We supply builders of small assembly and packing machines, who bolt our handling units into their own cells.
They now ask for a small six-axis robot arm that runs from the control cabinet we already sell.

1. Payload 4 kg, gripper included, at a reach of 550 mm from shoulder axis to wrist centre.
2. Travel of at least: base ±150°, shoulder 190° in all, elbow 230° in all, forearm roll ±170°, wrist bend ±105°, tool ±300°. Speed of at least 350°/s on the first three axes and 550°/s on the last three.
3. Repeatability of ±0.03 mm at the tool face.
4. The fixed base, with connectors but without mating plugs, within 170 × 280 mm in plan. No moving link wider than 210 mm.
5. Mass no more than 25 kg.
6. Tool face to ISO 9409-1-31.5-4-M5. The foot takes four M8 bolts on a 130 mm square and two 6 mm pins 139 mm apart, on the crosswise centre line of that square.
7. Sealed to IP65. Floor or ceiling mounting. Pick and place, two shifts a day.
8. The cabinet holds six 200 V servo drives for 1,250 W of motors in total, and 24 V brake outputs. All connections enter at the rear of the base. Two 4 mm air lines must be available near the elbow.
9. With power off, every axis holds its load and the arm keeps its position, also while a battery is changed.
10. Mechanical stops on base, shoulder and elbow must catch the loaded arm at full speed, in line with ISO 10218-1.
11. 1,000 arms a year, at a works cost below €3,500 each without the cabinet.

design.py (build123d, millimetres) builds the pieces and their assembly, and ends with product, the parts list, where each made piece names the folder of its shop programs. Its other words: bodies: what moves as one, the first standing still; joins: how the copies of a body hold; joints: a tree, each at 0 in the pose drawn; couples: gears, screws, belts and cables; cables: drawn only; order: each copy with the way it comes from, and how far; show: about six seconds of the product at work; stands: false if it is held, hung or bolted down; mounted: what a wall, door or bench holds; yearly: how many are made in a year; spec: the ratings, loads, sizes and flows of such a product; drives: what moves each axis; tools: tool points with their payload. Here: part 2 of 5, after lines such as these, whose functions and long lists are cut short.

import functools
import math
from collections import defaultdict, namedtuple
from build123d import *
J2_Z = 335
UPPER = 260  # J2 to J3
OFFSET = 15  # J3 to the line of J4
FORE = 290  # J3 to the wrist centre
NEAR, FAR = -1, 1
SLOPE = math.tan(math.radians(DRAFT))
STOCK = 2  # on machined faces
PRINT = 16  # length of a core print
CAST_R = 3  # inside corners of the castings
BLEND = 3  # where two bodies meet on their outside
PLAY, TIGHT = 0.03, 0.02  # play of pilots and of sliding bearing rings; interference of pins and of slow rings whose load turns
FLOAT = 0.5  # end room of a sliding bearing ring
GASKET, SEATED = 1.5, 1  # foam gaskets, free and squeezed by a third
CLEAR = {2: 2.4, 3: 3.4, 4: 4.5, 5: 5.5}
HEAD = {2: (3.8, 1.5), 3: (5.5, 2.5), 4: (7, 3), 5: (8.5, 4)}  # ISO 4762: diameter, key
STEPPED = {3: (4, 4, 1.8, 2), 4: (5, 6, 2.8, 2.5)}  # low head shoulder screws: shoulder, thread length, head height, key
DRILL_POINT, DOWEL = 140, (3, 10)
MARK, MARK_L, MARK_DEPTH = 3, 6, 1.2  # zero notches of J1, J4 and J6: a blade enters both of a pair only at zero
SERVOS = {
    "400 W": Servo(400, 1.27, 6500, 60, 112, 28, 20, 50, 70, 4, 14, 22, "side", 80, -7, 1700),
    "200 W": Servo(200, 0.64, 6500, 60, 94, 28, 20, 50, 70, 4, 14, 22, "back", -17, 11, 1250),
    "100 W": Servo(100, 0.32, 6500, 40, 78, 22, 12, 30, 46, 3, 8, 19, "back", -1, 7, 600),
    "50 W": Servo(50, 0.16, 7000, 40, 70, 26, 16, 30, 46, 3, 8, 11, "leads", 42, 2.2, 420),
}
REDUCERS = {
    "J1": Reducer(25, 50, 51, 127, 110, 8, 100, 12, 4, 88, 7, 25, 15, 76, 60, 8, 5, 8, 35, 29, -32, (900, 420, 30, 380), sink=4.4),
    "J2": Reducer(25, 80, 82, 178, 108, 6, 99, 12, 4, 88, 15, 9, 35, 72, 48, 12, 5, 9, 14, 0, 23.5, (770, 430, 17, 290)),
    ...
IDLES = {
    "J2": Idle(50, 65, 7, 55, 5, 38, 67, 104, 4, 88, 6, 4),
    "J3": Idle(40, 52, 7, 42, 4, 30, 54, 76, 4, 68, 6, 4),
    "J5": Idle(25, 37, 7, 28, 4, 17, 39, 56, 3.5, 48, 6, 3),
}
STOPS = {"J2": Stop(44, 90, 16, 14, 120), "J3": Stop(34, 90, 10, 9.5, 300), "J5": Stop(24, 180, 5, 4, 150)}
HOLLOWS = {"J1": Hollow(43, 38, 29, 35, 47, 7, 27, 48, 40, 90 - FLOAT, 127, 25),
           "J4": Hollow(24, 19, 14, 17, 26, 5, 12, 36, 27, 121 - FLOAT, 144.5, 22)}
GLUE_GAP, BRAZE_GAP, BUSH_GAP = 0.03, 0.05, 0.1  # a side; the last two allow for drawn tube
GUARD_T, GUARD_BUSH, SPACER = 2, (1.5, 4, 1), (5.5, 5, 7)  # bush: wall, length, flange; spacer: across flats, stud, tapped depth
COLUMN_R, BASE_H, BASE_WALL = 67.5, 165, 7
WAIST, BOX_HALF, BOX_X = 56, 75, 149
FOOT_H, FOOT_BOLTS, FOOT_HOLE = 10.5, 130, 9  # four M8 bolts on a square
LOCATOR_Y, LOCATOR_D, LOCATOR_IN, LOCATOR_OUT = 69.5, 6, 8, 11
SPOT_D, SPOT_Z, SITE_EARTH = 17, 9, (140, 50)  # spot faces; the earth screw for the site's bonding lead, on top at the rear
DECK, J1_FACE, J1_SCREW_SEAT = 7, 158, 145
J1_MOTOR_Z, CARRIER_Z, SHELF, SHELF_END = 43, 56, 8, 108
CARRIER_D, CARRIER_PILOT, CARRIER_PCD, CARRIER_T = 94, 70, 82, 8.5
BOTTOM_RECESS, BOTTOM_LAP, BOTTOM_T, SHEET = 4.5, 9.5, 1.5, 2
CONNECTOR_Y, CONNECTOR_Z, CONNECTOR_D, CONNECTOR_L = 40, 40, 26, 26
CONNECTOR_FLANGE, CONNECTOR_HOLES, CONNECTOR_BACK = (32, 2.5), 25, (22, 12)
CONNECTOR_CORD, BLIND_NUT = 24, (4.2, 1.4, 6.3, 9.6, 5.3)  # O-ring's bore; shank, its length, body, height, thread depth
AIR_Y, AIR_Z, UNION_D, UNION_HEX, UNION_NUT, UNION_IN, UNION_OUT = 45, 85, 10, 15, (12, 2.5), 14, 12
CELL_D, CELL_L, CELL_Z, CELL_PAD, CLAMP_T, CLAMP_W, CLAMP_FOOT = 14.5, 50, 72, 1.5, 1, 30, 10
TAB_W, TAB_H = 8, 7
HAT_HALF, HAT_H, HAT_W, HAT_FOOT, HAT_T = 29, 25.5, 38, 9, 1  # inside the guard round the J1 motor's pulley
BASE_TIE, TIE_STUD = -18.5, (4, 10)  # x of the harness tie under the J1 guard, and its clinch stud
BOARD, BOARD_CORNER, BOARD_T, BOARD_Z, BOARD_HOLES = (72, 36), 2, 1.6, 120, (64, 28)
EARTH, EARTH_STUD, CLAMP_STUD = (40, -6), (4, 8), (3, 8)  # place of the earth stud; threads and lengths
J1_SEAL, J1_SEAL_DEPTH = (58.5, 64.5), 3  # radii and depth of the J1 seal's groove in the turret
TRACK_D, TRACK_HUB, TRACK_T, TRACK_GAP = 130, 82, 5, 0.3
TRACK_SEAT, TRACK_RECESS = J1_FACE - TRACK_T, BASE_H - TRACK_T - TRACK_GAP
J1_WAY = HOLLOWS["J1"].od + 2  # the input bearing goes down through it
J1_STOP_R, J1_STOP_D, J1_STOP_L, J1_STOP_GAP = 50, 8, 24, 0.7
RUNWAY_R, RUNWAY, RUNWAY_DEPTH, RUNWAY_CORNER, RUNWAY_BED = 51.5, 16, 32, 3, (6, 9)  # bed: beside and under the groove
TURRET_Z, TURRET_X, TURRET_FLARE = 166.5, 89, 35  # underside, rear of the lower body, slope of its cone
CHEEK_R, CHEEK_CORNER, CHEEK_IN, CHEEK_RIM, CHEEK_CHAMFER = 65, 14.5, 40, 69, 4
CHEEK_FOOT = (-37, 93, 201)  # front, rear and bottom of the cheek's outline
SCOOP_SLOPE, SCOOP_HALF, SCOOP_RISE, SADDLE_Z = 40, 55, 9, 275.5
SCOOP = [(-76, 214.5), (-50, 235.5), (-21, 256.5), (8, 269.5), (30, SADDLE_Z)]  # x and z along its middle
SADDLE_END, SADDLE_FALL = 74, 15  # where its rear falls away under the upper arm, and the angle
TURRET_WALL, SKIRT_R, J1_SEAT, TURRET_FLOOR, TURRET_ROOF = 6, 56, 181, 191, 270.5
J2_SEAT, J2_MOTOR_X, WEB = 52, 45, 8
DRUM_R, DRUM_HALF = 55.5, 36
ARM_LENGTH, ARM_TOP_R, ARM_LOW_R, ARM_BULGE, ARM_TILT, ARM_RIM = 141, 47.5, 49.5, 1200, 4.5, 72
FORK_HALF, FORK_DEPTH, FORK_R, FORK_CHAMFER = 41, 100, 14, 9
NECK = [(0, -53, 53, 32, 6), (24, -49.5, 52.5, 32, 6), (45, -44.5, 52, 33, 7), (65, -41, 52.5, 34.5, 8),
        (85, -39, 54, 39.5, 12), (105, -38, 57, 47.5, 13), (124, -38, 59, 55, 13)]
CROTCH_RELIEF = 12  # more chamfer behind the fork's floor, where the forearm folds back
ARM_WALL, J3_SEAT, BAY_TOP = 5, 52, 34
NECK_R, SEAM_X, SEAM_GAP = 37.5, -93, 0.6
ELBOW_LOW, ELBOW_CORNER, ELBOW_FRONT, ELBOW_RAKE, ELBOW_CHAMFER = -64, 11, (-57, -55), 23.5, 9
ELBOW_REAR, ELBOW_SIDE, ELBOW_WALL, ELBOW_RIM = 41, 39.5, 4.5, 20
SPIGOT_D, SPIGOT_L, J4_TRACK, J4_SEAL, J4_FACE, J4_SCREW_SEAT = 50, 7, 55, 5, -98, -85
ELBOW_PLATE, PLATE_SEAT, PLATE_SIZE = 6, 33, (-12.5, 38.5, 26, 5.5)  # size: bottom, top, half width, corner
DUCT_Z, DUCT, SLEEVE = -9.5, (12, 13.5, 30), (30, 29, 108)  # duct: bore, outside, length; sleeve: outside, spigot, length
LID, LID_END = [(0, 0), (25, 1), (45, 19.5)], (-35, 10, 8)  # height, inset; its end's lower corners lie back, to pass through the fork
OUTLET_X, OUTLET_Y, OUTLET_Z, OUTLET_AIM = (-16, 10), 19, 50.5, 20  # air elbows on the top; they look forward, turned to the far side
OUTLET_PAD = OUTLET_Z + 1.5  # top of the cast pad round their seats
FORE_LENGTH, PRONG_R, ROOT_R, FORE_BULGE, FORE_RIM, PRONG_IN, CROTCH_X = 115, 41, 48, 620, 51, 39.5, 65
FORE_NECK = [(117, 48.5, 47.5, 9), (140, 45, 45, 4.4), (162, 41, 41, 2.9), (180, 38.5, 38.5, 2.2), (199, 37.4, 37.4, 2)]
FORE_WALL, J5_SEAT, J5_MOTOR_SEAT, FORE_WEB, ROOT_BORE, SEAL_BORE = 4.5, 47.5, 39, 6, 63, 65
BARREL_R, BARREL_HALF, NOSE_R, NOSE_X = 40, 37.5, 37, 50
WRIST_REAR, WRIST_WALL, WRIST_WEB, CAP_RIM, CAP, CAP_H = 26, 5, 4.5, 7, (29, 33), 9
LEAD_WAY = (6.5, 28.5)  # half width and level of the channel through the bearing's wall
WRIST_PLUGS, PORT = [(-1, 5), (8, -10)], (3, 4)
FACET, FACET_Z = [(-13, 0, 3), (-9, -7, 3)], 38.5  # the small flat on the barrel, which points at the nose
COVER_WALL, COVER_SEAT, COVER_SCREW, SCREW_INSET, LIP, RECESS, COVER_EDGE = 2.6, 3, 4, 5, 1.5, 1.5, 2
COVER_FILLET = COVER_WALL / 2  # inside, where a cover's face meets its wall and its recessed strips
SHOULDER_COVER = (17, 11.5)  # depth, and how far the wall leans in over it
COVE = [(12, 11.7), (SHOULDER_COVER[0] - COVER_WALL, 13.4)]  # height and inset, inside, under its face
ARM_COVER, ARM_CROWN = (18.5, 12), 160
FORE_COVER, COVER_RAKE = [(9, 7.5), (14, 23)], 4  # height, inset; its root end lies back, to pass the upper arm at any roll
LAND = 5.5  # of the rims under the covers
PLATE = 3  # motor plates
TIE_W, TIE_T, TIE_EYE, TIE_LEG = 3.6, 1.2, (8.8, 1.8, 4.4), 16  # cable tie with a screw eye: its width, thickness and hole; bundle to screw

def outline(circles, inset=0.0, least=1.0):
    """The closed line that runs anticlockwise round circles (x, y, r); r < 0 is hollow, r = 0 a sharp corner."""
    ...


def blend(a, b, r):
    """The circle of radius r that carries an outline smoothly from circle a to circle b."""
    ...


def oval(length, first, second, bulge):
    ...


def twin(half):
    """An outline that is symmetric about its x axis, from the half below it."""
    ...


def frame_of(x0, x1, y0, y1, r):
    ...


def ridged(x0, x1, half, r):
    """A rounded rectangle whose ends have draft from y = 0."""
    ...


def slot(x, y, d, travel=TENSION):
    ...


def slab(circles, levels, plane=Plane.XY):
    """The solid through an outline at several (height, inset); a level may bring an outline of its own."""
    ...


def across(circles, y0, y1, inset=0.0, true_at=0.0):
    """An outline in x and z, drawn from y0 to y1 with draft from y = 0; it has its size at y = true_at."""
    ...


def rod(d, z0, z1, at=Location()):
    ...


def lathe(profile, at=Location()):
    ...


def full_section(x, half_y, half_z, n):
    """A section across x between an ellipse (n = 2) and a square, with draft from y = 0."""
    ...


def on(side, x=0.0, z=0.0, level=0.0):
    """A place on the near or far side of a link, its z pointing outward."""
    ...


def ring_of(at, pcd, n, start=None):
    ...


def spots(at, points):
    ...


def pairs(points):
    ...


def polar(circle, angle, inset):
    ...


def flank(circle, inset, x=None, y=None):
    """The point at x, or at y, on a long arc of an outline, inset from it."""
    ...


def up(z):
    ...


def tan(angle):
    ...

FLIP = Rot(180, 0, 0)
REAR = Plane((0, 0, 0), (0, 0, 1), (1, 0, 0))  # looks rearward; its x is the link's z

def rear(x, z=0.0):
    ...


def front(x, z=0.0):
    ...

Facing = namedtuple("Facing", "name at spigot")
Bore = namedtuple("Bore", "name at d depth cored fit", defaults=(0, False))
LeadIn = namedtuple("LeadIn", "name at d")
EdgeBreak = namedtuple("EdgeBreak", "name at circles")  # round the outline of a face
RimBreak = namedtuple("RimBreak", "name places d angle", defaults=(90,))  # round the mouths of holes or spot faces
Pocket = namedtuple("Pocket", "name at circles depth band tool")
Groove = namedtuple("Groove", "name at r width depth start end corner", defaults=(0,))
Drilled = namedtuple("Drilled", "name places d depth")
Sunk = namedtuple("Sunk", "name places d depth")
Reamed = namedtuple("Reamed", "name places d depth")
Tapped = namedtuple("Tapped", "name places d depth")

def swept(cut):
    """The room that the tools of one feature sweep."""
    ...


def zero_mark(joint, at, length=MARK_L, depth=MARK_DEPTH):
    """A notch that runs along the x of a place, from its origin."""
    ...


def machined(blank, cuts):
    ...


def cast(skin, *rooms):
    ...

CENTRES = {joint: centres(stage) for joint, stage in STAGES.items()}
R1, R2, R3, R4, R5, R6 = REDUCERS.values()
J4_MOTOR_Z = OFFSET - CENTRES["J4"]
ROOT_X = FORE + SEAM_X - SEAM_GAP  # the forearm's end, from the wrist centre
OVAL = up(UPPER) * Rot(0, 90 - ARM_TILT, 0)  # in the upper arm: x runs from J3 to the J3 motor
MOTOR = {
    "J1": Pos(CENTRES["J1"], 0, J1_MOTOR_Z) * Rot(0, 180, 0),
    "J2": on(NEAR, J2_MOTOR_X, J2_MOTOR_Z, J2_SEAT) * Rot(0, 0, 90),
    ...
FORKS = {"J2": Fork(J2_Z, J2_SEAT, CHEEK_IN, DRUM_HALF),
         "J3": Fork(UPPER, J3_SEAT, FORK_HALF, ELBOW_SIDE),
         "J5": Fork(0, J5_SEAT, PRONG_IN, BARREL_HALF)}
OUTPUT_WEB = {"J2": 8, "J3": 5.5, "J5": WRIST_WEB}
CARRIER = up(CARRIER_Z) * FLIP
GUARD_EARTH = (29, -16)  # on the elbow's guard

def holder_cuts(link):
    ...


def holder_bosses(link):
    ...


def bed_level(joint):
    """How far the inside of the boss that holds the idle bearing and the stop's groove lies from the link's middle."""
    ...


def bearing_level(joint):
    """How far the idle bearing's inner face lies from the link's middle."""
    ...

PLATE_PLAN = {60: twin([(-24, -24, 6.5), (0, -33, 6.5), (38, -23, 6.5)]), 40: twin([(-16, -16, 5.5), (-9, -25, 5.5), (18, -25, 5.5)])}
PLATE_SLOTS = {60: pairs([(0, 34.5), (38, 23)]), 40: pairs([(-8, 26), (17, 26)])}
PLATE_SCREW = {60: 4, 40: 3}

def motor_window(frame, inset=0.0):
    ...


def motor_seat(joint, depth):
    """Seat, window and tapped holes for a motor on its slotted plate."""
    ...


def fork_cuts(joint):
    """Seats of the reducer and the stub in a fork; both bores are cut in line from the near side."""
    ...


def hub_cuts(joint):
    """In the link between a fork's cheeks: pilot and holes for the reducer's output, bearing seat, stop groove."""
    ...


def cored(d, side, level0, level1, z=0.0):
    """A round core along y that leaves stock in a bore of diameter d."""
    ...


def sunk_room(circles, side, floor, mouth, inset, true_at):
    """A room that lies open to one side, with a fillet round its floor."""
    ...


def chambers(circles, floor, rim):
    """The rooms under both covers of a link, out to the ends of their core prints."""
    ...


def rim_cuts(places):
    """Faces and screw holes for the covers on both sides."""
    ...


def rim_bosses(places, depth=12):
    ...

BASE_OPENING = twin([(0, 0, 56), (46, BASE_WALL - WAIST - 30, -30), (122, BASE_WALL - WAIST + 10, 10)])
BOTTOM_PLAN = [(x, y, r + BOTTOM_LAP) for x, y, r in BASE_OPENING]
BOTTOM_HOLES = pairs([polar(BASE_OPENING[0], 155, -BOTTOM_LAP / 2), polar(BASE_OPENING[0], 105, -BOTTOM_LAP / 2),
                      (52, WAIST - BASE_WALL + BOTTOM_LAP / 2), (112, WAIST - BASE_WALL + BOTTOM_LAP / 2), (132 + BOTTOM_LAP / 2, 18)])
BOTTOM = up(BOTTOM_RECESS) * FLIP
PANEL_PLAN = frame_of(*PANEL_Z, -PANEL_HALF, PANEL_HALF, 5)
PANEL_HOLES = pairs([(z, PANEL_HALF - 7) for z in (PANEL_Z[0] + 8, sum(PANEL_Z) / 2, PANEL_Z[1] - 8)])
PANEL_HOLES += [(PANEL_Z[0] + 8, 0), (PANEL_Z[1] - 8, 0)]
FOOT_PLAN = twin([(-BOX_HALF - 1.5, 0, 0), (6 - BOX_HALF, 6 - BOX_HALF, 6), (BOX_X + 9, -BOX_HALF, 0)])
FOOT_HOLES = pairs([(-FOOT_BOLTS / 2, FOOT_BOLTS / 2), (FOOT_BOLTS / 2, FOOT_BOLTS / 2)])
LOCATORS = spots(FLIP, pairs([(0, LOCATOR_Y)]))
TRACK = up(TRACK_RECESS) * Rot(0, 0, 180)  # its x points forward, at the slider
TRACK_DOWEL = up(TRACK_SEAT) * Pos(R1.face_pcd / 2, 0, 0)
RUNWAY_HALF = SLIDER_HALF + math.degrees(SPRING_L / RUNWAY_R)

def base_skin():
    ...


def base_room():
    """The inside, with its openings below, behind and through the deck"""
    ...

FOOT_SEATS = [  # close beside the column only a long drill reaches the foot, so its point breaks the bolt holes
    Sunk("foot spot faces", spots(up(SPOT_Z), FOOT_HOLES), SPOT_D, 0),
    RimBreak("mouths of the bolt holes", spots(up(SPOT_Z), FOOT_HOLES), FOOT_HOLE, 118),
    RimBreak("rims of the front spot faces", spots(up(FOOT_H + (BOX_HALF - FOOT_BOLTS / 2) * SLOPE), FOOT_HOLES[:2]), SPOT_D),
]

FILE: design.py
BASE_CUTS = [
    Facing("mounting face", FLIP, 0),
    EdgeBreak("edge of the mounting face", FLIP, FOOT_PLAN),
    Pocket("bottom plate recess", FLIP, BOTTOM_PLAN, BOTTOM_RECESS, 10, 16),
    Bore("J1 screw seat", up(J1_SCREW_SEAT) * FLIP, R1.face_pcd + 9, 0, J1_WAY - 2 * STOCK),
    Bore("bearing carrier seat", CARRIER, CARRIER_D + 1, 0, CARRIER_PILOT - 2 * STOCK),
    Bore("bearing carrier bore H7", CARRIER, CARRIER_PILOT, SHELF + 2, CARRIER_PILOT - 2 * STOCK, True),
    LeadIn("bearing carrier lead-in", CARRIER, CARRIER_PILOT),
    Tapped("bearing carrier screws", ring_of(CARRIER, CARRIER_PCD, 4), 4, 10),
    *motor_seat("J1", SHELF),
    Tapped("bottom plate screws", spots(BOTTOM, BOTTOM_HOLES), 3, 5),
    Drilled("foot bolts", spots(FLIP, FOOT_HOLES), FOOT_HOLE, FOOT_H + 3),
    Reamed("locating pins", LOCATORS, LOCATOR_D - TIGHT, LOCATOR_IN),
    Tapped("site earth screw", [Pos(*SITE_EARTH, BASE_H)], 5, 8),
    *FOOT_SEATS,
    Facing("top", up(BASE_H), 0),
    Bore("track ring recess H8", TRACK, TRACK_D, 0, TRACK_HUB - 2 * STOCK),
    Bore("track ring pilot H7", up(TRACK_SEAT), TRACK_HUB, 0, J1_WAY - 2 * STOCK, True),
    Bore("J1 shaft way", up(TRACK_SEAT), J1_WAY, TRACK_SEAT - J1_SCREW_SEAT + 1, J1_WAY - 2 * STOCK),
    LeadIn("track ring recess lead-in", up(BASE_H), TRACK_D),
    LeadIn("track ring pilot lead-in", TRACK, TRACK_HUB),
    LeadIn("J1 shaft way lead-in", up(TRACK_SEAT), J1_WAY),
    Groove("J1 stop groove", TRACK, RUNWAY_R, RUNWAY, RUNWAY_DEPTH, -RUNWAY_HALF, RUNWAY_HALF, RUNWAY_CORNER),
    zero_mark("J1", Pos(COLUMN_R + MARK, 0, BASE_H)),
    Drilled("J1 reducer screws", ring_of(up(TRACK_SEAT), R1.face_pcd, R1.face_n), CLEAR[R1.face_screw], TRACK_SEAT - J1_SCREW_SEAT + 1),
    Reamed("track ring dowel", [TRACK_DOWEL], DOWEL[0] - TIGHT, DOWEL[1] - TRACK_T + FLOAT),
    Facing("panel face", rear(BOX_X), 0),
    EdgeBreak("edge of the panel face", rear(BOX_X), frame_of(0, BASE_H, -BOX_HALF, BOX_HALF, 0)),
    Tapped("panel screws", spots(rear(BOX_X), PANEL_HOLES), 4, BASE_WALL + 4),
    *holder_cuts("base"),
]


def make_base():
    return machined(cast(base_skin(), base_room()), BASE_CUTS)


# ================================================================ turret
CHEEK_TOP = (0, J2_Z, CHEEK_R)
CHEEK_TOE, CHEEK_HEEL = [(x + way * CHEEK_CORNER, CHEEK_FOOT[2] + CHEEK_CORNER, CHEEK_CORNER) for x, way in zip(CHEEK_FOOT, (1, -1))]


def cheek(knee_z, knee_r, back_r):
    knee = (CHEEK_FOOT[1] - knee_r, knee_z, knee_r)
    return [CHEEK_TOP, blend(CHEEK_TOP, CHEEK_TOE, -228), CHEEK_TOE, CHEEK_HEEL, knee, blend(knee, CHEEK_TOP, back_r)]


SHOULDER = cheek(253.5, 38, -52.5)  # the hollow in its back lets J2 reach -90
SHOULDER_FACE = cheek(228, 120, 3000)
SHOULDER_COVE = cheek(228, 120, -800)  # inside a cover, where its wall leans evenly into its face
SHOULDER_HOLES = [polar(CHEEK_TOP, 123, SCREW_INSET), flank(SHOULDER[1], SCREW_INSET, y=309), polar(CHEEK_TOE, 225, SCREW_INSET),
                  polar(CHEEK_HEEL, 315, SCREW_INSET), polar(SHOULDER[4], 5, SCREW_INSET), polar(CHEEK_TOP, 50, SCREW_INSET)]
TURRET_RIMS = [[on(side, x, z, CHEEK_RIM) for x, z in SHOULDER_HOLES] for side in (NEAR, FAR)]
TURRET_PLAN = twin([(0, 0, COLUMN_R), (TURRET_X - 17, -43, 17), (TURRET_X + 1, 0, 0)])


def saddle(y):
    """The room over the scoop at y: a floor that is dished across, and runs level behind the drum."""
    rise = SCOOP_RISE * min(abs(y) / SCOOP_HALF, 1.15) ** 4
    floor = [(x, y, z + rise * share) for (x, z), share in zip(SCOOP, (1, 1, 0.8, 0.2, 0))]
    back = [(SADDLE_END, y, SADDLE_Z), (120, y, SADDLE_Z - (120 - SADDLE_END) * tan(SADDLE_FALL))]
    return Wire([Edge.make_spline(floor, [(1, 0, tan(SCOOP_SLOPE)), (1, 0, 0)]),
                 *Wire.make_polygon([floor[-1], *back, (120, y, 420), (floor[0][0], y, 420), floor[0]], close=False).edges()])


@functools.cache
def scoop():
    return Solid.make_loft([saddle(y) for y in range(-72, 73, 12)])


def turret_body():
    with BuildPart() as body:
        add(slab(TURRET_PLAN, [(TURRET_Z - 9, 0), (300, 0)]))
        add(across([(-80, 224, 0), (-80, TURRET_Z - STOCK, 0), (110, TURRET_Z - STOCK, 0), (110, 208, 0), (80, 208, 0),
                    (60, 250, 0), (-10, 250, 0), (-28, 282, 0)], -80, 80, true_at=WAIST), mode=Mode.INTERSECT)
        add(lathe([(COLUMN_R - 9 / tan(TURRET_FLARE) + 1, TURRET_Z - 9), (150, TURRET_Z - 9),
                   (150, TURRET_Z + (149 - COLUMN_R) * tan(TURRET_FLARE))]), mode=Mode.SUBTRACT)
    return body.part


def cheeks(inset=0.0):
    return across(SHOULDER, -CHEEK_RIM - STOCK, CHEEK_RIM + STOCK, inset, CHEEK_RIM)


def cheek_gap():
    """Between the cheeks, with a chamfer on their inner edges."""
    with BuildPart() as gap:
        Box(400, 2 * CHEEK_IN, 900)
        for side in (NEAR, FAR):
            y0, y1 = side * (CHEEK_IN - 1), side * (CHEEK_IN + CHEEK_CHAMFER + 1.5)
            add(slab(frame_of(-110, 110, CHEEK_FOOT[2] + 20, 430, 0), [(-y0, 0), (-y1, 0)], Plane.XZ)
                - slab(SHOULDER, [(-y0 + side, CHEEK_CHAMFER + 1.5), (-y1 - side, -3)], Plane.XZ))
    return gap.part


@functools.cache
def turret_skin():
    with BuildPart() as turret:
        add(turret_body())
        add(scoop(), mode=Mode.SUBTRACT)
        fillet([e for e in turret.edges() if e.center().X < -40 and e.bounding_box().min.Z > SCOOP[0][1]], 2)
        add(cheeks() - (cheek_gap() & scoop()))
        fillet([e for e in turret.edges(Select.NEW) if e.bounding_box().max.Z < SADDLE_Z - 15 and abs(e.center().Y) > CHEEK_IN + 1], BLEND)
    return turret.part


@functools.cache
def turret_room():
    """Motor bay, belt and cable chambers and the hollow over the J1 reducer"""
    floor, web = J2_SEAT + STOCK, J2_SEAT - WEB
    with BuildPart() as room:
        add(slab(TURRET_PLAN, [(TURRET_FLOOR, TURRET_WALL + 16), (TURRET_FLOOR + 9, TURRET_WALL), (215, TURRET_WALL)]))
        add(slab(TURRET_PLAN[:1], [(214, TURRET_WALL + 0.5), (239, TURRET_WALL + 0.5)]))
        add(sunk_room(SHOULDER, FAR, -web, floor + CAST_R + 1, LAND + 0.5, CHEEK_RIM))
        add(slab([(-90, 150, 0), (120, 150, 0), (120, TURRET_ROOF - (120 - SADDLE_END) * tan(SADDLE_FALL), 0),
                  (SADDLE_END, TURRET_ROOF, 0), (28, TURRET_ROOF, 0), (8, 264.5, 0), (-17, 251.5, 0), (-46, 231.5, 0), (-90, 190, 0)],
                 [(web, 0), (-80, 0)], Plane.XZ), mode=Mode.INTERSECT)
        add(chambers(SHOULDER, floor, CHEEK_RIM))
        add(rim_bosses(TURRET_RIMS) + holder_bosses("turret"), mode=Mode.SUBTRACT)
        add([cored(R2.body, NEAR, CHEEK_IN - 1, floor + 1, J2_Z), cored(IDLES["J2"].pilot, FAR, CHEEK_IN - 1, floor + 1, J2_Z)])
        add(MOTOR["J2"] * slab(motor_window(60, STOCK), [(-WEB - 1, 0), (STOCK + 1, 0.3)]))
        add(lathe([(0, TURRET_Z - PRINT), (SKIRT_R, TURRET_Z - PRINT), (SKIRT_R, J1_SEAT - 5), (SKIRT_R - 3, J1_SEAT - STOCK),
                   (R1.body / 2 - STOCK, J1_SEAT - STOCK), (R1.body / 2 - STOCK, TURRET_FLOOR + 1), (0, TURRET_FLOOR + 1)]))
        add(across(frame_of(-120, 120, TURRET_Z - PRINT + 2, 420, 0), -100, 100), mode=Mode.INTERSECT)
    return room.part


J1_FLANGE_SEAT = up(J1_SEAT) * FLIP
TURRET_CUTS = [
    *rim_cuts(TURRET_RIMS),
    *fork_cuts("J2"),
    *motor_seat("J2", WEB),
    *holder_cuts("turret"),
    Facing("underside", up(TURRET_Z) * FLIP, 0),
    Groove("J1 seal groove", up(TURRET_Z) * FLIP, sum(J1_SEAL) / 2, J1_SEAL[1] - J1_SEAL[0], J1_SEAL_DEPTH, 0, 360),
    zero_mark("J1", Pos(COLUMN_R + MARK / 2, 0, TURRET_Z) * FLIP, depth=2 * MARK_DEPTH),
    Bore("J1 flange seat", J1_FLANGE_SEAT, R1.od + 1, 0, R1.body - 2 * STOCK),
    Bore("J1 reducer bore H7", J1_FLANGE_SEAT, R1.body, R1.top - R1.flange + 1, R1.body - 2 * STOCK, True),
    LeadIn("J1 reducer lead-in", J1_FLANGE_SEAT, R1.body),
    Tapped("J1 flange screws", ring_of(J1_FLANGE_SEAT, R1.pcd, R1.n), R1.screw, 7.5),
    Reamed("J1 stop pin", [J1_FLANGE_SEAT * Pos(J1_STOP_R, 0, 0)], J1_STOP_D - TIGHT, TURRET_FLOOR - J1_SEAT + 2),
]


def make_turret():
    return machined(cast(turret_skin(), turret_room()), TURRET_CUTS)


# ================================================================ upper arm
ARM_OVAL = oval(ARM_LENGTH, ARM_TOP_R, ARM_LOW_R, ARM_BULGE)
ARM_HOLES = [(SCREW_INSET - ARM_TOP_R, 0), (ARM_LENGTH + ARM_LOW_R - SCREW_INSET, 0)]
ARM_HOLES += pairs([polar(ARM_OVAL[0], 90, SCREW_INSET), flank(ARM_OVAL[1], SCREW_INSET, x=69), flank(ARM_OVAL[1], SCREW_INSET, x=136)])
ARM_RIMS = [spots(OVAL * on(side, level=ARM_RIM), ARM_HOLES) for side in (NEAR, FAR)]


def arm_neck(wall=0.0):
    return Solid.make_loft([Plane.XY.offset(z) * outline(ridged(x0 + wall, x1 - wall, half - wall, r)) for z, x0, x1, half, r in NECK])


@functools.cache
def upper_arm_skin():
    with BuildPart() as arm:
        add(across([(0, 0, DRUM_R)], -DRUM_HALF, DRUM_HALF, true_at=DRUM_HALF))
        fillet([e for e in arm.edges().filter_by(GeomType.CIRCLE) if abs(e.center().Y) > 1], 2)
        add(arm_neck())
        fillet(arm.edges(Select.NEW), BLEND)
        add(OVAL * across(ARM_OVAL, -ARM_RIM - STOCK, ARM_RIM + STOCK, true_at=ARM_RIM))
        fillet(arm.edges(Select.NEW), BLEND)
    return arm.part


@functools.cache
def upper_arm_gap():
    edge, slot = ARM_LOW_R + 2 - FORK_CHAMFER, frame_of(-70, FORK_DEPTH, -FORK_HALF, FORK_HALF, FORK_R)
    deeper = frame_of(-70, FORK_DEPTH + CROTCH_RELIEF, -FORK_HALF, FORK_HALF, FORK_R)
    return OVAL * slab(slot, [(-edge - 14, -14), (-edge, 0), (edge - CROTCH_RELIEF, 0), (edge, 0, deeper), (edge + 14, -14, deeper)])


@functools.cache
def upper_arm_room():
    """Drum, neck, motor bay and the two side chambers"""
    floor, bay = J3_SEAT + STOCK, [(ARM_LENGTH, 0, ARM_LOW_R)]
    web = J2_SEAT - R2.out - OUTPUT_WEB["J2"] - STOCK
    with BuildPart() as room:
        add(arm_neck(ARM_WALL + 0.5))
        add([sunk_room([(0, 0, DRUM_R - ARM_WALL)], side, 8 - DRUM_HALF, 0, 0, DRUM_HALF) for side in (NEAR, FAR)])
        add(lathe([(0, web), (R2.face / 2 + 2, web), (R2.face / 2 + 6, J2_SEAT - R2.out), (R2.face / 2 + 7, DRUM_HALF),
                   (0, DRUM_HALF)], on(NEAR)), mode=Mode.SUBTRACT)  # output boss
        add(rod(2 * (DRUM_R - 1), bed_level("J2"), DRUM_HALF - 4, on(FAR)), mode=Mode.SUBTRACT)  # boss of bearing and stop
        add(Pos(0, -J3_SEAT + WEB - 20, 100) * Box(200, 40, 80, mode=Mode.PRIVATE), mode=Mode.SUBTRACT)  # web of the motor plate
        add(OVAL * (sunk_room(bay, FAR, WEB - J3_SEAT + 0.5, floor + CAST_R + 1, LAND + 0.3, ARM_RIM)
                    & across(frame_of(CENTRES["J3"] - BAY_TOP, 220, -70, 70, 0), -80, 80)))
        add([OVAL * chamber for chamber in chambers(ARM_OVAL, floor, ARM_RIM)])
        add(rim_bosses(ARM_RIMS, 9) + holder_bosses("upper arm"), mode=Mode.SUBTRACT)
        add([cored(R3.body, NEAR, FORK_HALF - 1, floor + 1, UPPER), cored(IDLES["J3"].pilot, FAR, FORK_HALF - 1, floor + 1, UPPER)])
        add(MOTOR["J3"] * slab(motor_window(60, STOCK), [(-WEB - 2, 0), (STOCK + 1, 0.3)]))
        add(cored(IDLES["J2"].od - 4, FAR, 10, DRUM_HALF + PRINT))
    return room.part


def output_recess(joint):
    r, level = REDUCERS[joint], FORKS[joint].seat - REDUCERS[joint].out + STOCK
    return lathe([(0, level), (r.face / 2 - STOCK - 1.5, level), (r.face / 2 - STOCK - 0.5, level + 1),
                  (r.face / 2 - STOCK, level + 20), (0, level + 20)], on(NEAR))


UPPER_ARM_CUTS = [*rim_cuts(ARM_RIMS), *fork_cuts("J3"), *motor_seat("J3", WEB), *hub_cuts("J2"), *holder_cuts("upper arm")]


def make_upper_arm():
    return machined(cast(upper_arm_skin(), output_recess("J2"), upper_arm_gap(), upper_arm_room()), UPPER_ARM_CUTS)


# ================================================================ elbow housing
ELBOW_SECTION = twin([(ELBOW_LOW + ELBOW_CORNER, ELBOW_CORNER - NECK_R, ELBOW_CORNER), (OFFSET, 0, NECK_R)])
ELBOW_CAST = [(ELBOW_LOW - NECK_R * SLOPE, 0, 0)] + ELBOW_SECTION
RAKE = Plane(Pos(ELBOW_FRONT[0], 0, ELBOW_FRONT[1]) * Rot(0, -ELBOW_RAKE, 0))  # x points into the box's front
LID_INSET = 4.5
LID_HOLES = [polar(ELBOW_SECTION[1], 0, LID_INSET)]
LID_HOLES += pairs([polar(ELBOW_SECTION[1], 67, LID_INSET), (-27.5, NECK_R - LID_INSET), polar(ELBOW_SECTION[2], 135, LID_INSET)])
ELBOW_PLATE_HOLES, ELBOW_DOWELS = pairs([(-4, 21), (33, 19.5)]), pairs([(-8, 14.5)])
J4_PLATE_SLOTS = pairs([(-8.5, 27), (-0.5, 27)])  # from the motor's axis
OUTLETS = [Pos(x, OUTLET_Y, OUTLET_Z) * Rot(0, 0, 180 - OUTLET_AIM) for x in OUTLET_X]


def chin(inset):
    """What lies above the chamfer under the box's front."""
    x, z = ELBOW_FRONT
    return across([(x - 90, z + 80, 0), (x + 45, z - 40, 0), (90, z - 40, 0), (90, 90, 0), (x - 90, 90, 0)],
                  -50, 50, true_at=NECK_R - ELBOW_CHAMFER).translate((inset * 1.5, 0, 0))


@functools.cache
def elbow_skin():
    seam, end = SEAM_X - STOCK, SEAM_X - SPIGOT_L - STOCK
    with BuildPart() as elbow:
        add(slab(ELBOW_CAST, [(-130, 0), (ELBOW_REAR + 9, 0)], REAR))
        add(slab(ridged(0, 220, 60, 1), [(-70, 0), (160, 0)], RAKE), mode=Mode.INTERSECT)
        add(slab(frame_of(-19, 160, -NECK_R, NECK_R, 2 * ELBOW_CORNER), [(-2, ELBOW_CHAMFER + 2), (40, ELBOW_CHAMFER - 40), (170, -110)],
                 Plane(RAKE.origin, RAKE.z_dir, RAKE.x_dir)), mode=Mode.INTERSECT)  # chamfers
        add(chin(0), mode=Mode.INTERSECT)
        add(rod(2 * NECK_R, -130, -50, rear(0, OFFSET)))  # neck
        fillet([e for e in elbow.edges(Select.NEW) if e.center().Z < OFFSET - 1], BLEND)
        add(across(frame_of(seam, ELBOW_REAR + STOCK, -90, 90, 0), -50, 50, true_at=NECK_R), mode=Mode.INTERSECT)
        add(rod(SPIGOT_D + 2 * STOCK, end - 2, seam + 2, rear(0, OFFSET)) & across(frame_of(end, 0, -90, 90, 0), -50, 50, true_at=NECK_R))
        pad = ELBOW_SIDE + STOCK
        add(across([(0, 0, R3.face / 2 + 5)], -pad, -20, true_at=pad))
        add(across([(0, 0, STOPS["J3"].r + STOPS["J3"].groove / 2 + 3)], 20, pad, true_at=pad)
            & across(frame_of(-50, ELBOW_REAR + 1, -50, 50, 0), 0, 50, true_at=pad))
        add(across(frame_of(OUTLET_X[0] - 12, OUTLET_X[1] + 12, OUTLET_Z - 16.5, OUTLET_PAD, CAST_R), 0, OUTLET_Y + 10, true_at=OUTLET_Y)
            - rod(2 * (NECK_R - 2), -60, 60, rear(0, OFFSET)))  # pad of the air outlets
    return elbow.part


@functools.cache
def elbow_room():
    """The room of the J4 motor and input shaft, open to the rear"""
    web, bed = J3_SEAT - R3.out - OUTPUT_WEB["J3"] - STOCK, bed_level("J3")
    boss = STOPS["J3"].r + STOPS["J3"].groove / 2 + 2
    with BuildPart() as room:
        add(slab(ELBOW_SECTION, [(J4_SCREW_SEAT + STOCK, ELBOW_WALL + 0.3), (ELBOW_REAR - ELBOW_RIM, ELBOW_WALL + 0.3)], REAR))
        fillet(room.faces().sort_by(Axis.X)[-1].edges(), CAST_R)
        add(slab(twin([(ELBOW_WALL, -24, 0), (ELBOW_WALL + 12, -36, 0), (200, -36, 0)]), [(-70, 0), (160, 0)], RAKE), mode=Mode.INTERSECT)
        add(chin(ELBOW_WALL), mode=Mode.INTERSECT)
        add(lathe([(0, J4_SCREW_SEAT + STOCK), (NECK_R - ELBOW_WALL - 3, J4_SCREW_SEAT + STOCK),
                   (NECK_R - ELBOW_WALL, J4_SCREW_SEAT + STOCK + 3), (NECK_R - ELBOW_WALL, -50), (0, -50)], rear(0, OFFSET)))
        add(lathe([(0, web), (R3.face / 2 + 1, web), (R3.face / 2 + 6, NECK_R), (0, NECK_R)], on(NEAR)), mode=Mode.SUBTRACT)  # output boss
        add(lathe([(0, bed), (boss, bed), (boss + 5, NECK_R - 2), (0, NECK_R - 2)], on(FAR)), mode=Mode.SUBTRACT)  # boss of bearing and stop
        add([slab(opening, [(0, 0), (ELBOW_REAR + 30, 0)], REAR) for opening in
             ([(OFFSET, 0, R4.face_pcd / 2 + 4)], frame_of(J4_MOTOR_Z, OFFSET, -10, 10, 0),
              [(x + J4_MOTOR_Z, y, r) for x, y, r in motor_window(40, STOCK)])])  # ways of the shaft, the harness and the motor
        add(rod(HOLLOWS["J4"].socket - 1, -130, -70, rear(0, OFFSET)))
        add(cored(IDLES["J3"].od - 4, FAR, 10, ELBOW_SIDE + PRINT))
        add(across(frame_of(SEAM_X - SPIGOT_L - PRINT, ELBOW_REAR + PRINT, -90, 90, 0), -70, 70), mode=Mode.INTERSECT)
    return room.part

ELBOW_CUTS = [
    Facing("near side", on(NEAR, level=ELBOW_SIDE), 0),
    Facing("far side", on(FAR, level=ELBOW_SIDE), 0),
    *hub_cuts("J3"),
    zero_mark("J4", on(FAR, SEAM_X, OFFSET, NECK_R)),
    Sunk("air outlet seats", OUTLETS, SPOT_D, 0),
    RimBreak("rims of the outlet seats", [at * up(OUTLET_PAD - OUTLET_Z) for at in OUTLETS], SPOT_D),
    Tapped("air outlets", OUTLETS, UNION_D, 14),
    Facing("spigot end", front(SEAM_X - SPIGOT_L, OFFSET), 0),
    Facing("seam face and seal spigot", front(SEAM_X, OFFSET), SPIGOT_D),
    EdgeBreak("edge of the seam face", front(SEAM_X, OFFSET), [(0, 0, NECK_R)]),
    Bore("J4 pilot H7", front(J4_FACE, OFFSET), R4.face, 0, HOLLOWS["J4"].socket - 1, True),
    Bore("J4 shaft way", front(J4_FACE, OFFSET), HOLLOWS["J4"].socket + 3, J4_SCREW_SEAT - J4_FACE + STOCK + 1, HOLLOWS["J4"].socket - 1),
    LeadIn("J4 pilot lead-in", front(SEAM_X - SPIGOT_L, OFFSET), R4.face),
    Drilled("J4 reducer screws", ring_of(front(J4_FACE, OFFSET), R4.face_pcd, R4.face_n),
            CLEAR[R4.face_screw], J4_SCREW_SEAT - J4_FACE + STOCK + 1),
    Facing("lid face", rear(ELBOW_REAR), 0),
    Sunk("J4 screw seat", [rear(J4_SCREW_SEAT, OFFSET)], R4.face_pcd + 7, 0),
    Tapped("lid screws", spots(rear(ELBOW_REAR), LID_HOLES), 3, 7),
    Pocket("J4 motor window", MOTOR["J4"], motor_window(40), ELBOW_RIM + 2, 6, 10),
    Pocket("plate pocket", rear(PLATE_SEAT), frame_of(J4_MOTOR_Z + 15, PLATE_SIZE[1] + 0.5, -PLATE_SIZE[2] - 0.5, PLATE_SIZE[2] + 0.5, 6), 0, 17, 10),
    Tapped("J4 motor plate screws", spots(MOTOR["J4"], J4_PLATE_SLOTS), 3, 7.5),
    Tapped("plate screws", spots(rear(PLATE_SEAT), ELBOW_PLATE_HOLES), 3, 6.6),
    Reamed("plate dowels", spots(rear(PLATE_SEAT), ELBOW_DOWELS), DOWEL[0] - TIGHT, DOWEL[1] / 2),
]


def make_elbow_housing():
    return machined(cast(elbow_skin(), output_recess("J3"), elbow_room()), ELBOW_CUTS)


# ================================================================ forearm
FORE_OVAL = oval(FORE_LENGTH, PRONG_R, ROOT_R, FORE_BULGE)
FORE_HOLES = [(SCREW_INSET - PRONG_R, 0), (FORE_LENGTH + ROOT_R - SCREW_INSET, 0)]
FORE_HOLES += pairs([polar(FORE_OVAL[0], 93, SCREW_INSET), flank(FORE_OVAL[1], SCREW_INSET, x=58), polar(FORE_OVAL[2], 92, SCREW_INSET)])
FORE_RIMS = [spots(on(side, level=FORE_RIM), FORE_HOLES) for side in (NEAR, FAR)]
J4_FLANGE_X = FORE + J4_FACE - R4.out - R4.flange


@functools.cache
def forearm_skin():
    with BuildPart() as forearm:
        add(Solid.make_loft([full_section(*row) for row in FORE_NECK + [(ROOT_X + 8, *FORE_NECK[-1][1:])]]))
        add(across(frame_of(100, ROOT_X + STOCK, -70, 70, 0), -60, 60, true_at=NECK_R), mode=Mode.INTERSECT)
        add(across(FORE_OVAL, -FORE_RIM - STOCK, FORE_RIM + STOCK, true_at=FORE_RIM))
    return forearm.part


@functools.cache
def forearm_gap():
    return slab(frame_of(-60, CROTCH_X, -PRONG_IN, PRONG_IN, 3), [(-70, 0), (70, 0)])


@functools.cache
def forearm_room():
    """Motor bay, side chambers and the way through the neck"""
    floor, web, wall = J5_SEAT + STOCK, J5_MOTOR_SEAT - FORE_WEB, CROTCH_X + FORE_WALL
    behind = across(frame_of(wall, FORE_LENGTH + 39, -70, 70, 0), -70, 70)
    with BuildPart() as room:
        add([sunk_room(FORE_OVAL, side, level, floor + CAST_R + 1, LAND + 0.3, FORE_RIM) & behind
             for side, level in ((FAR, -web), (NEAR, J5_MOTOR_SEAT + STOCK))])
        add(lathe([(0, 130), (web - 0.5, 130), (web - 0.5, J4_FLANGE_X - 18),
                   (R4.body / 2 - STOCK, J4_FLANGE_X - 10), (R4.body / 2 - STOCK, J4_FLANGE_X + STOCK),
                   (ROOT_BORE / 2 - STOCK, J4_FLANGE_X + STOCK), (ROOT_BORE / 2 - STOCK, ROOT_X + 30), (0, ROOT_X + 30)], rear(0)))
        add(chambers(FORE_OVAL, floor, FORE_RIM))
        add(rim_bosses(FORE_RIMS, 9) + holder_bosses("forearm"), mode=Mode.SUBTRACT)
        add([cored(R5.body, NEAR, PRONG_IN - 1, floor + 1), cored(IDLES["J5"].pilot, FAR, PRONG_IN - 1, floor + 1)])
        add(MOTOR["J5"] * slab(motor_window(40, STOCK), [(-FORE_WEB - 1, 0), (STOCK + 1, 0.3)]))
        add(across(frame_of(-90, ROOT_X + PRINT, -90, 90, 0), -90, 90), mode=Mode.INTERSECT)
    return room.part


FOREARM_CUTS = [
    *rim_cuts(FORE_RIMS),
    *fork_cuts("J5"),
    *motor_seat("J5", FORE_WEB),
    *holder_cuts("forearm"),
    zero_mark("J4", on(FAR, ROOT_X, 0, NECK_R) * Rot(0, 0, 180)),
    Facing("seam face", rear(ROOT_X), 0),
    Bore("J4 flange seat", rear(J4_FLANGE_X), ROOT_BORE, 0, R4.body - 2 * STOCK),
    Bore("J4 seal seat H8", rear(ROOT_X), SEAL_BORE, J4_SEAL, ROOT_BORE, True),
    Bore("J4 reducer bore H7", rear(J4_FLANGE_X), R4.body, R4.top - R4.flange + 2, R4.body - 2 * STOCK, True),
    LeadIn("J4 seal lead-in", rear(ROOT_X), SEAL_BORE),
    LeadIn("J4 reducer lead-in", rear(J4_FLANGE_X), R4.body),
    Tapped("J4 flange screws", ring_of(rear(J4_FLANGE_X), R4.pcd, R4.n), R4.screw, 6.5),
]


def make_forearm():
    return machined(cast(forearm_skin(), forearm_gap(), forearm_room()), FOREARM_CUTS)


# ================================================================ wrist
CAP_PLAN = frame_of(-CAP[0], CAP[0], -CAP[1], CAP[1], 6)
CAP_HOLES = pairs([(-CAP[0] + 5, CAP[1] - 5), (CAP[0] - 5, CAP[1] - 5)])
NOSE = front(-NOSE_X)
PLUG_SEATS = [Pos(x, y, math.sqrt(BARREL_R**2 - x**2)) for x, y in WRIST_PLUGS]


@functools.cache
def wrist_skin():
    side = BARREL_HALF + STOCK
    with BuildPart() as wrist:
        add(across([(0, 0, BARREL_R)], -side, side, true_at=side))
        add(rod(2 * NOSE_R, 0, NOSE_X + 9, front(0) * Rot(0, 0, 90)))
        fillet(wrist.edges().filter_by(lambda e: e.geom_type == GeomType.BSPLINE and e.center().X < -10 and abs(e.center().Y) < side - 1), 3)
        add(across(frame_of(-NOSE_X - STOCK, WRIST_REAR + STOCK, -60, 60, 0), -50, 50, true_at=side), mode=Mode.INTERSECT)
    return wrist.part


@functools.cache
def wrist_room():
    """The room of the J6 motor"""
    web, bearing = J5_SEAT - R5.out - WRIST_WEB - 1.5, bearing_level("J5") - 3.5
    radius, corner = BARREL_R - WRIST_WALL, 5
    x = WRIST_REAR - CAP_RIM - corner
    plan = twin([(0, 0, radius), (x, -math.sqrt((radius - corner) ** 2 - x**2), corner)])
    with BuildPart() as room:
        add([sunk_room(plan, side, -level, 0, 0, web) for side, level in ((FAR, web), (NEAR, bearing))])
        add(rod(R6.body - 2 * STOCK, NOSE_X - R6.top - 8, NOSE_X + 30, front(0)))
        add(slab(ridged(-21, 21, 21, 5), [(-30, 0), (WRIST_REAR + 30, 0)], REAR))
        add(slab(ridged(-LEAD_WAY[0], LEAD_WAY[0], LEAD_WAY[1], CAST_R), [(-NOSE_X + R6.top, 0), (0, 0)], REAR)
            & slab(frame_of(-50, 50, -50, 0, 0), [(-60, 0), (60, 0)], REAR))  # the motor's leads pass here as it goes in
        add(cored(IDLES["J5"].od - 4, FAR, 10, BARREL_HALF + PRINT))
        add(across(frame_of(-NOSE_X - PRINT, WRIST_REAR + PRINT, -60, 60, 0), -70, 70), mode=Mode.INTERSECT)
    return room.part


WRIST_CUTS = [
    Facing("near side", on(NEAR, level=BARREL_HALF), 0),
    Facing("far side", on(FAR, level=BARREL_HALF), 0),
    *hub_cuts("J5"),
    Facing("nose face", NOSE, 0),
    Bore("J6 reducer bore H7", NOSE, R6.body, R6.top - R6.flange + 1, R6.body - 2 * STOCK, True),
    LeadIn("J6 reducer lead-in", NOSE, R6.body),
    Tapped("nose ring screws", ring_of(NOSE, R6.pcd, R6.n, 0), R6.screw, 6),
    Facing("cap face", rear(WRIST_REAR), 0),
    Tapped("cap screws", spots(rear(WRIST_REAR), CAP_HOLES), 3, 6),
    Pocket("flat on the barrel", up(FACET_Z), twin(FACET), 0, 5, 5),
    Tapped("leak test ports", PLUG_SEATS, 3, 8),
]


def make_wrist_body():
    return machined(cast(wrist_skin(), output_recess("J5"), wrist_room()), WRIST_CUTS)


# ================================================================ moulded covers
def leaning(depth, inset):
    """(height, inset) of a wall that rises from an upright lip and leans in."""
    return [(0, 0), (LIP, LIP * 2 * SLOPE), (depth, inset)]


def hollowed(levels):
    """The same levels, one wall further in."""
    slopes = [math.atan2(h1 - h0, i1 - i0) for (h0, i0, *_), (h1, i1, *_) in zip(levels, levels[1:])] + [0]
    rows = [(-1, (COVER_WALL - math.cos(slopes[0])) / math.sin(slopes[0]))]
    for (h, inset, *own), a, b in zip(levels[1:], slopes, slopes[1:]):
        reach = COVER_WALL / math.cos((a - b) / 2)
        rows.append((h - reach * math.cos((a + b) / 2), inset + reach * math.sin((a + b) / 2), *own))
    return rows


def edges_at(shape, height):
    return shape.edges().filter_by(lambda e: all(abs((e @ t).Z - height) < 0.01 for t in (0, 0.5, 1)))


def ceiling_edges(room):
    """Round the top of a cover's room, and round the strips that have just been sunk into it."""
    top = room.faces().sort_by(Axis.Z)[-1].edges()
    return top + [edge for edge in room.edges(Select.NEW) if edge not in top]


def notched(body, room, holes, screw, plane=Plane.XY, rim=None):
    """Outside and room of a cover whose screw heads sit in notches; in an upright wall these run out to its rim."""
    r, top = HEAD[screw][0] / 2 + 0.5, 60
    notches = [[(x, y, r)] for x, y in holes]
    if rim:
        notches = [[(x, y, r), (*tuple(outline(rim, -2).closest_points(Vertex(x, y, 0))[0])[:2], r)] for x, y in holes]
    with BuildPart() as outside:
        add(body)
        add([slab(notch, [(COVER_SEAT, 0), (top, -top * SLOPE)], plane) for notch in notches], mode=Mode.SUBTRACT)
        add([rod(CLEAR[STEPPED[screw][0]], -1, COVER_SEAT + 1, at) for at in spots(plane.location, holes)], mode=Mode.SUBTRACT)
    with BuildPart() as inside:
        add(room)
        add([slab(notch, [(-2, -1.9), (top, -2 - top * SLOPE)], plane) for notch in notches], mode=Mode.SUBTRACT)
    return outside.part, inside.part


CHEEK = Plane((0, -J2_Z, 0))  # a shoulder cover's origin lies on J2
SHOULDER_STRIPS = [[(-45, 217, 0), (-22.5, 241, 7.5), (-35, 288.5, 9.5), (-70, 301, 0)],
                   [(100, 213, 0), (100, 372, 0), (64, 372, 0), (51, 354, 7), blend((51, 354, 7), (79, 237, 7), -420), (79, 237, 7)]]
ARM_STRIPS = [[(0, 54, 0), (27, 37, 8), (109, 37, 8), (136, 54, 0)], [(136, -54, 0), (109, -37, 8), (27, -37, 8), (0, -54, 0)]]


@functools.cache
def shoulder_cover(side):
    levels, depth = leaning(*SHOULDER_COVER), SHOULDER_COVER[0]
    with BuildPart() as body:
        add(slab(SHOULDER, [*levels[:2], (*levels[2], SHOULDER_FACE)], CHEEK))
        fillet(edges_at(body, depth), COVER_EDGE)
        add([slab(strip, [(depth - RECESS, 0.8), (depth + 1, -0.5)], CHEEK) for strip in SHOULDER_STRIPS], mode=Mode.SUBTRACT)
    with BuildPart() as strips:
        add([slab(strip, [(depth - RECESS - COVER_WALL, -0.5), (depth, -4.5)], CHEEK) for strip in SHOULDER_STRIPS])
        fillet(edges_at(strips, depth - RECESS - COVER_WALL), COVER_FILLET)
    with BuildPart() as room:
        add(slab(SHOULDER, [*hollowed(levels)[:2], *[(*level, SHOULDER_COVE) for level in COVE]], CHEEK))
        add(strips.part, mode=Mode.SUBTRACT)
        fillet(ceiling_edges(room), COVER_FILLET)
    halves = notched(body.part, room.part, SHOULDER_HOLES, COVER_SCREW, CHEEK)
    return [half if side == NEAR else half.mirror(Plane.XZ) for half in halves]


def crown(drop):
    return rod(2 * (ARM_CROWN - drop), -70, 220, up(ARM_COVER[0] - ARM_CROWN) * Rot(0, 90, 0))


@functools.cache
def arm_cover():
    levels = leaning(ARM_COVER[0] + 5, ARM_COVER[1] + 3.5)
    with BuildPart() as body:
        add(slab(ARM_OVAL, levels))
        add(crown(0), mode=Mode.INTERSECT)
        fillet(body.faces().sort_by(Axis.Z)[-1].edges(), COVER_EDGE)
        add([slab(strip, [(6, 2), (20, -1)]) - crown(RECESS) for strip in ARM_STRIPS], mode=Mode.SUBTRACT)
    with BuildPart() as room:
        add(slab(ARM_OVAL, hollowed(levels)))
        add(crown(COVER_WALL), mode=Mode.INTERSECT)
        add([slab(strip, [(4, 2), (20, -5)]) - crown(RECESS + COVER_WALL) for strip in ARM_STRIPS], mode=Mode.SUBTRACT)
        fillet(ceiling_edges(room), COVER_FILLET)
    return notched(body.part, room.part, ARM_HOLES, COVER_SCREW)


def domed(plan, levels, radii):
    """Body and room of a cover whose last creases are rounded."""
    halves = []
    for rows, wall in ((levels, 0), (hollowed(levels), COVER_WALL)):
        with BuildPart() as half:
            add(slab(plan, rows))
            for (height, *_), radius in zip(rows[-len(radii):], radii):
                fillet(edges_at(half, height), radius - wall)
        halves.append(half.part)
    return halves


@functools.cache
def forearm_cover():
    raked = oval(FORE_LENGTH - COVER_RAKE, PRONG_R, ROOT_R, FORE_BULGE)
    levels = leaning(*FORE_COVER[0])[:2] + [(*level, raked) for level in FORE_COVER]
    return notched(*domed(FORE_OVAL, levels, (6, 30)), FORE_HOLES, COVER_SCREW)


@functools.cache
def elbow_lid():
    (z, y, r), (height, inset) = LID_END, LID[-1]
    end = twin([(z, -y, r + inset), ELBOW_SECTION[1]])
    return notched(*domed(ELBOW_SECTION, [*LID[:-1], (height, inset, end)], (8, 6)), LID_HOLES, 3, rim=ELBOW_SECTION)


@functools.cache
def wrist_cap():
    return notched(*domed(CAP_PLAN, [(0, 0), (CAP_H, CAP_H * tan(3))], (4,)), CAP_HOLES, 3, rim=CAP_PLAN)


def make_near_shoulder_cover():
    return cast(*shoulder_cover(NEAR))


def make_far_shoulder_cover():
    return cast(*shoulder_cover(FAR))


@functools.cache
def make_arm_cover():
    return cast(*arm_cover())


@functools.cache
def make_forearm_cover():
    return cast(*forearm_cover())


def make_elbow_lid():
    return cast(*elbow_lid())


def make_wrist_cap():
    return cast(*wrist_cap())


# ================================================================ gaskets and plates
def gasket(plan, opening, holes, screw, at=Location()):
    """A frame with an eye round each screw; the eyes are tight on the screws' shoulders."""
    with BuildPart() as sheet:
        with BuildSketch():
            add(at * Face(outline(plan)))
            with BuildSketch(mode=Mode.SUBTRACT):
                add(at * Face(opening))
                with Locations(spots(at, holes)):
                    Circle(screw / 2 + 3.4, mode=Mode.SUBTRACT)
            with Locations(spots(at, holes)):
                Circle(screw / 2, mode=Mode.SUBTRACT)
        extrude(amount=GASKET, dir=(0, 0, 1))
    return sheet.part


@functools.cache
def make_shoulder_gasket():
    return gasket(SHOULDER, outline(SHOULDER, LAND - 0.5), SHOULDER_HOLES, COVER_SCREW, CHEEK.location)


@functools.cache
def make_arm_gasket():
    return gasket(ARM_OVAL, outline(ARM_OVAL, LAND - 0.5), ARM_HOLES, COVER_SCREW)


@functools.cache
def make_forearm_gasket():
    return gasket(FORE_OVAL, outline(FORE_OVAL, LAND - 0.5), FORE_HOLES, COVER_SCREW)


def make_lid_gasket():
    return gasket(ELBOW_SECTION, outline(ELBOW_SECTION, 3.2), LID_HOLES, 3)


def make_cap_gasket():
    return gasket(CAP_PLAN, outline(CAP_PLAN, 4), CAP_HOLES, 3)


def make_panel_gasket():
    return gasket(PANEL_PLAN, outline(PANEL_PLAN, 11, 4), PANEL_HOLES, 4)


def make_bottom_gasket():
    return gasket([(x, y, r - 0.2) for x, y, r in BOTTOM_PLAN], outline(BASE_OPENING, -1), BOTTOM_HOLES, 3)


def holes_of(points, d):
    return [[(x, y, d / 2)] for x, y in points]


def bolt_circle(pcd, n, x=0.0):
    return [tuple(at.position)[:2] for at in ring_of(Pos(x, 0, 0), pcd, n)]


def plate(plan, openings, thickness, cuts=()):
    """A flat piece: its outline, the openings that the laser cuts, and what is machined afterwards."""
    with BuildPart() as piece:
        with BuildSketch():
            add(Face(outline(plan)))
            add([Face(outline(circles)) for circles in openings], mode=Mode.SUBTRACT)
        extrude(amount=thickness, dir=(0, 0, 1))
        for cut in cuts:
            add(swept(cut), mode=Mode.SUBTRACT)
    return piece.part


def motor_plate_openings(s, places=None):
    slots = [slot(x, y, CLEAR[PLATE_SCREW[s.frame]]) for x, y in places or PLATE_SLOTS[s.frame]]
    return holes_of(bolt_circle(s.pcd, 4), CLEAR[s.screw]) + slots + holes_of([(0, 0)], s.pilot + 0.3)


@functools.cache
def make_large_motor_plate():
    return plate(PLATE_PLAN[60], motor_plate_openings(SERVOS["400 W"]), PLATE)


def make_small_motor_plate():
    return plate(PLATE_PLAN[40], motor_plate_openings(SERVOS["100 W"]), PLATE)


J4_PLATE_PLAN = twin([(-16, -16, 4.5), (-9, -27, 4), (0, -27, 4), (16, -16.5, 4.5), (58, 0, -39.5)])  # its top is eased for the cable duct


def make_j4_motor_plate():
    return plate(J4_PLATE_PLAN, motor_plate_openings(SERVOS["100 W"], J4_PLATE_SLOTS), PLATE)


BOTTOM_PLATE_PLAN, BOTTOM_PLATE_OPENINGS = [(x, y, r - 0.5) for x, y, r in BOTTOM_PLAN], holes_of(BOTTOM_HOLES, CLEAR[STEPPED[3][0]])


def make_bottom_plate():
    return plate(BOTTOM_PLATE_PLAN, BOTTOM_PLATE_OPENINGS, BOTTOM_T)


CONNECTORS, PANEL_UNIONS = pairs([(CONNECTOR_Z, CONNECTOR_Y)]), pairs([(AIR_Z, AIR_Y)])
CONNECTOR_SCREWS = pairs([(-CONNECTOR_HOLES / 2, CONNECTOR_HOLES / 2), (CONNECTOR_HOLES / 2, CONNECTOR_HOLES / 2)])
BOARD_SCREWS = pairs([(-BOARD_HOLES[0] / 2, BOARD_HOLES[1] / 2), (BOARD_HOLES[0] / 2, BOARD_HOLES[1] / 2)])
STANDOFFS = [(BOARD_Z + v, u) for u, v in BOARD_SCREWS]
CLAMP_HALF, TAB_HALF, CLAMP_H = CELL_D + 0.3, CELL_L / 2 + 0.3, CELL_D + CELL_PAD * 2 / 3  # inside the cell clamp
CLAMP_HOLE = CLAMP_HALF + CLAMP_T + CLAMP_FOOT - 4.5
CLAMP_STUDS, STANDOFF_D = [(CELL_Z + way * CLAMP_HOLE, 0) for way in (-1, 1)], 4.2
PANEL_OPENINGS = holes_of(PANEL_HOLES, CLEAR[STEPPED[4][0]]) + holes_of(PANEL_UNIONS,
        UNION_D + 0.3) + holes_of(CONNECTORS, CONNECTOR_BACK[0] + 0.5)
PANEL_CUTS = [
    Drilled("clinch standoffs", spots(up(SHEET), STANDOFFS), STANDOFF_D, SHEET + 0.5),
    Drilled("clamp studs", spots(up(SHEET), CLAMP_STUDS), CLAMP_STUD[0], SHEET + 0.5),
    Drilled("earth stud", spots(up(SHEET), [EARTH]), EARTH_STUD[0], SHEET + 0.5),
    Drilled("blind nuts", [hole for at in spots(up(SHEET), CONNECTORS) for hole in spots(at, CONNECTOR_SCREWS)], BLIND_NUT[0], SHEET + 0.5),
]


def make_rear_panel():
    return plate(PANEL_PLAN, PANEL_OPENINGS, SHEET, PANEL_CUTS)


def make_cell_clamp():
    wall, foot, top, tab = CLAMP_HALF + CLAMP_T / 2, CLAMP_HALF + CLAMP_T + CLAMP_FOOT, CLAMP_H + CLAMP_T / 2, TAB_HALF + CLAMP_T / 2
    with BuildPart() as clamp:
        with BuildSketch(Plane.XZ):
            with BuildLine():
                FilletPolyline((-foot, CLAMP_T / 2), (-wall, CLAMP_T / 2), (-wall, top), (wall, top),
                               (wall, CLAMP_T / 2), (foot, CLAMP_T / 2), radius=1.5 * CLAMP_T)
            trace(line_width=CLAMP_T)
        extrude(amount=CLAMP_W / 2, both=True)
        with BuildSketch(Plane.YZ):  # a tab over each end of the cells
            with BuildLine():
                FilletPolyline((-tab, CLAMP_H - TAB_H), (-tab, top), (tab, top), (tab, CLAMP_H - TAB_H), radius=1.5 * CLAMP_T)
            trace(line_width=CLAMP_T)
        extrude(amount=TAB_W / 2, both=True)
        with Locations((-CLAMP_HOLE, 0), (CLAMP_HOLE, 0)):
            Hole(CLEAR[3] / 2)
    return clamp.part


PLATE_CORNERS = frame_of(*PLATE_SIZE[:2], -PLATE_SIZE[2], *PLATE_SIZE[2:])[:2]
ELBOW_PLATE_PLAN = twin([(DUCT_Z, 0, -DUCT[1] / 2 - 0.3), (PLATE_SIZE[0] + 1.5, -9, 1.5), *PLATE_CORNERS])  # the cable duct lies in its notch
ELBOW_PLATE_OPENINGS = holes_of([(OFFSET, 0)], SLEEVE[1] - 3)
SPACERS = {"J1": [polar((0, 0, 42), angle, 0) for angle in (-24, 24, 180)], "J4": pairs([(4, 21.5)])}
ELBOW_PLATE_CUTS = [
    Bore("sleeve seat H7", Pos(OFFSET, 0, 0) * FLIP, SLEEVE[1], ELBOW_PLATE + 0.5, SLEEVE[1] - 3, True),
    LeadIn("sleeve lead-in", Pos(OFFSET, 0, 0) * FLIP, SLEEVE[1]),
    Drilled("screw holes", spots(FLIP, ELBOW_PLATE_HOLES), CLEAR[3], ELBOW_PLATE + 0.5),
    Reamed("dowel holes", spots(FLIP, ELBOW_DOWELS), DOWEL[0] + PLAY, ELBOW_PLATE + 1),
    Tapped("guard spacers", spots(FLIP, SPACERS["J4"]), 3, ELBOW_PLATE + 1),
]


def make_elbow_plate():
    return plate(ELBOW_PLATE_PLAN, ELBOW_PLATE_OPENINGS, ELBOW_PLATE, ELBOW_PLATE_CUTS)


TUBE_AT = {"J1": (0, 0), "J4": (OFFSET, 0)}
GUARD_PLAN = {"J1": twin([(*SPACERS["J1"][2][:1], 0, 5), (0, -1, 37), (*SPACERS["J1"][0], 5)]),
              "J4": twin([(DUCT_Z, 0, -DUCT[1] / 2 - 0.1), (DUCT_Z - 3.5, -8.5, 2), (*SPACERS["J4"][0], 4.5), (*GUARD_EARTH, 6)])}
GUARD_OPENINGS = {joint: holes_of(SPACERS[joint], CLEAR[3]) + holes_of([TUBE_AT[joint]], h.tube + 2 * (GUARD_BUSH[0] + GLUE_GAP))
                  for joint, h in HOLLOWS.items()}
GUARD_CUTS = {"J1": [Drilled("tie stud", [Pos(BASE_TIE, -TIE_LEG, GUARD_T)], TIE_STUD[0], GUARD_T + 0.5)],
              "J4": [Tapped("earth screw", [Pos(*GUARD_EARTH, GUARD_T)], 4, GUARD_T + 2.5)]}


def make_base_guard():
    return plate(GUARD_PLAN["J1"], GUARD_OPENINGS["J1"], GUARD_T, GUARD_CUTS["J1"])


def make_elbow_guard():
    return plate(GUARD_PLAN["J4"], GUARD_OPENINGS["J4"], GUARD_T, GUARD_CUTS["J4"])


PULLEY_GUARD_HOLES = Drilled("screw holes", spots(FLIP, PLATE_SLOTS[60][:2]), CLEAR[PLATE_SCREW[60]], HAT_T + 0.5)
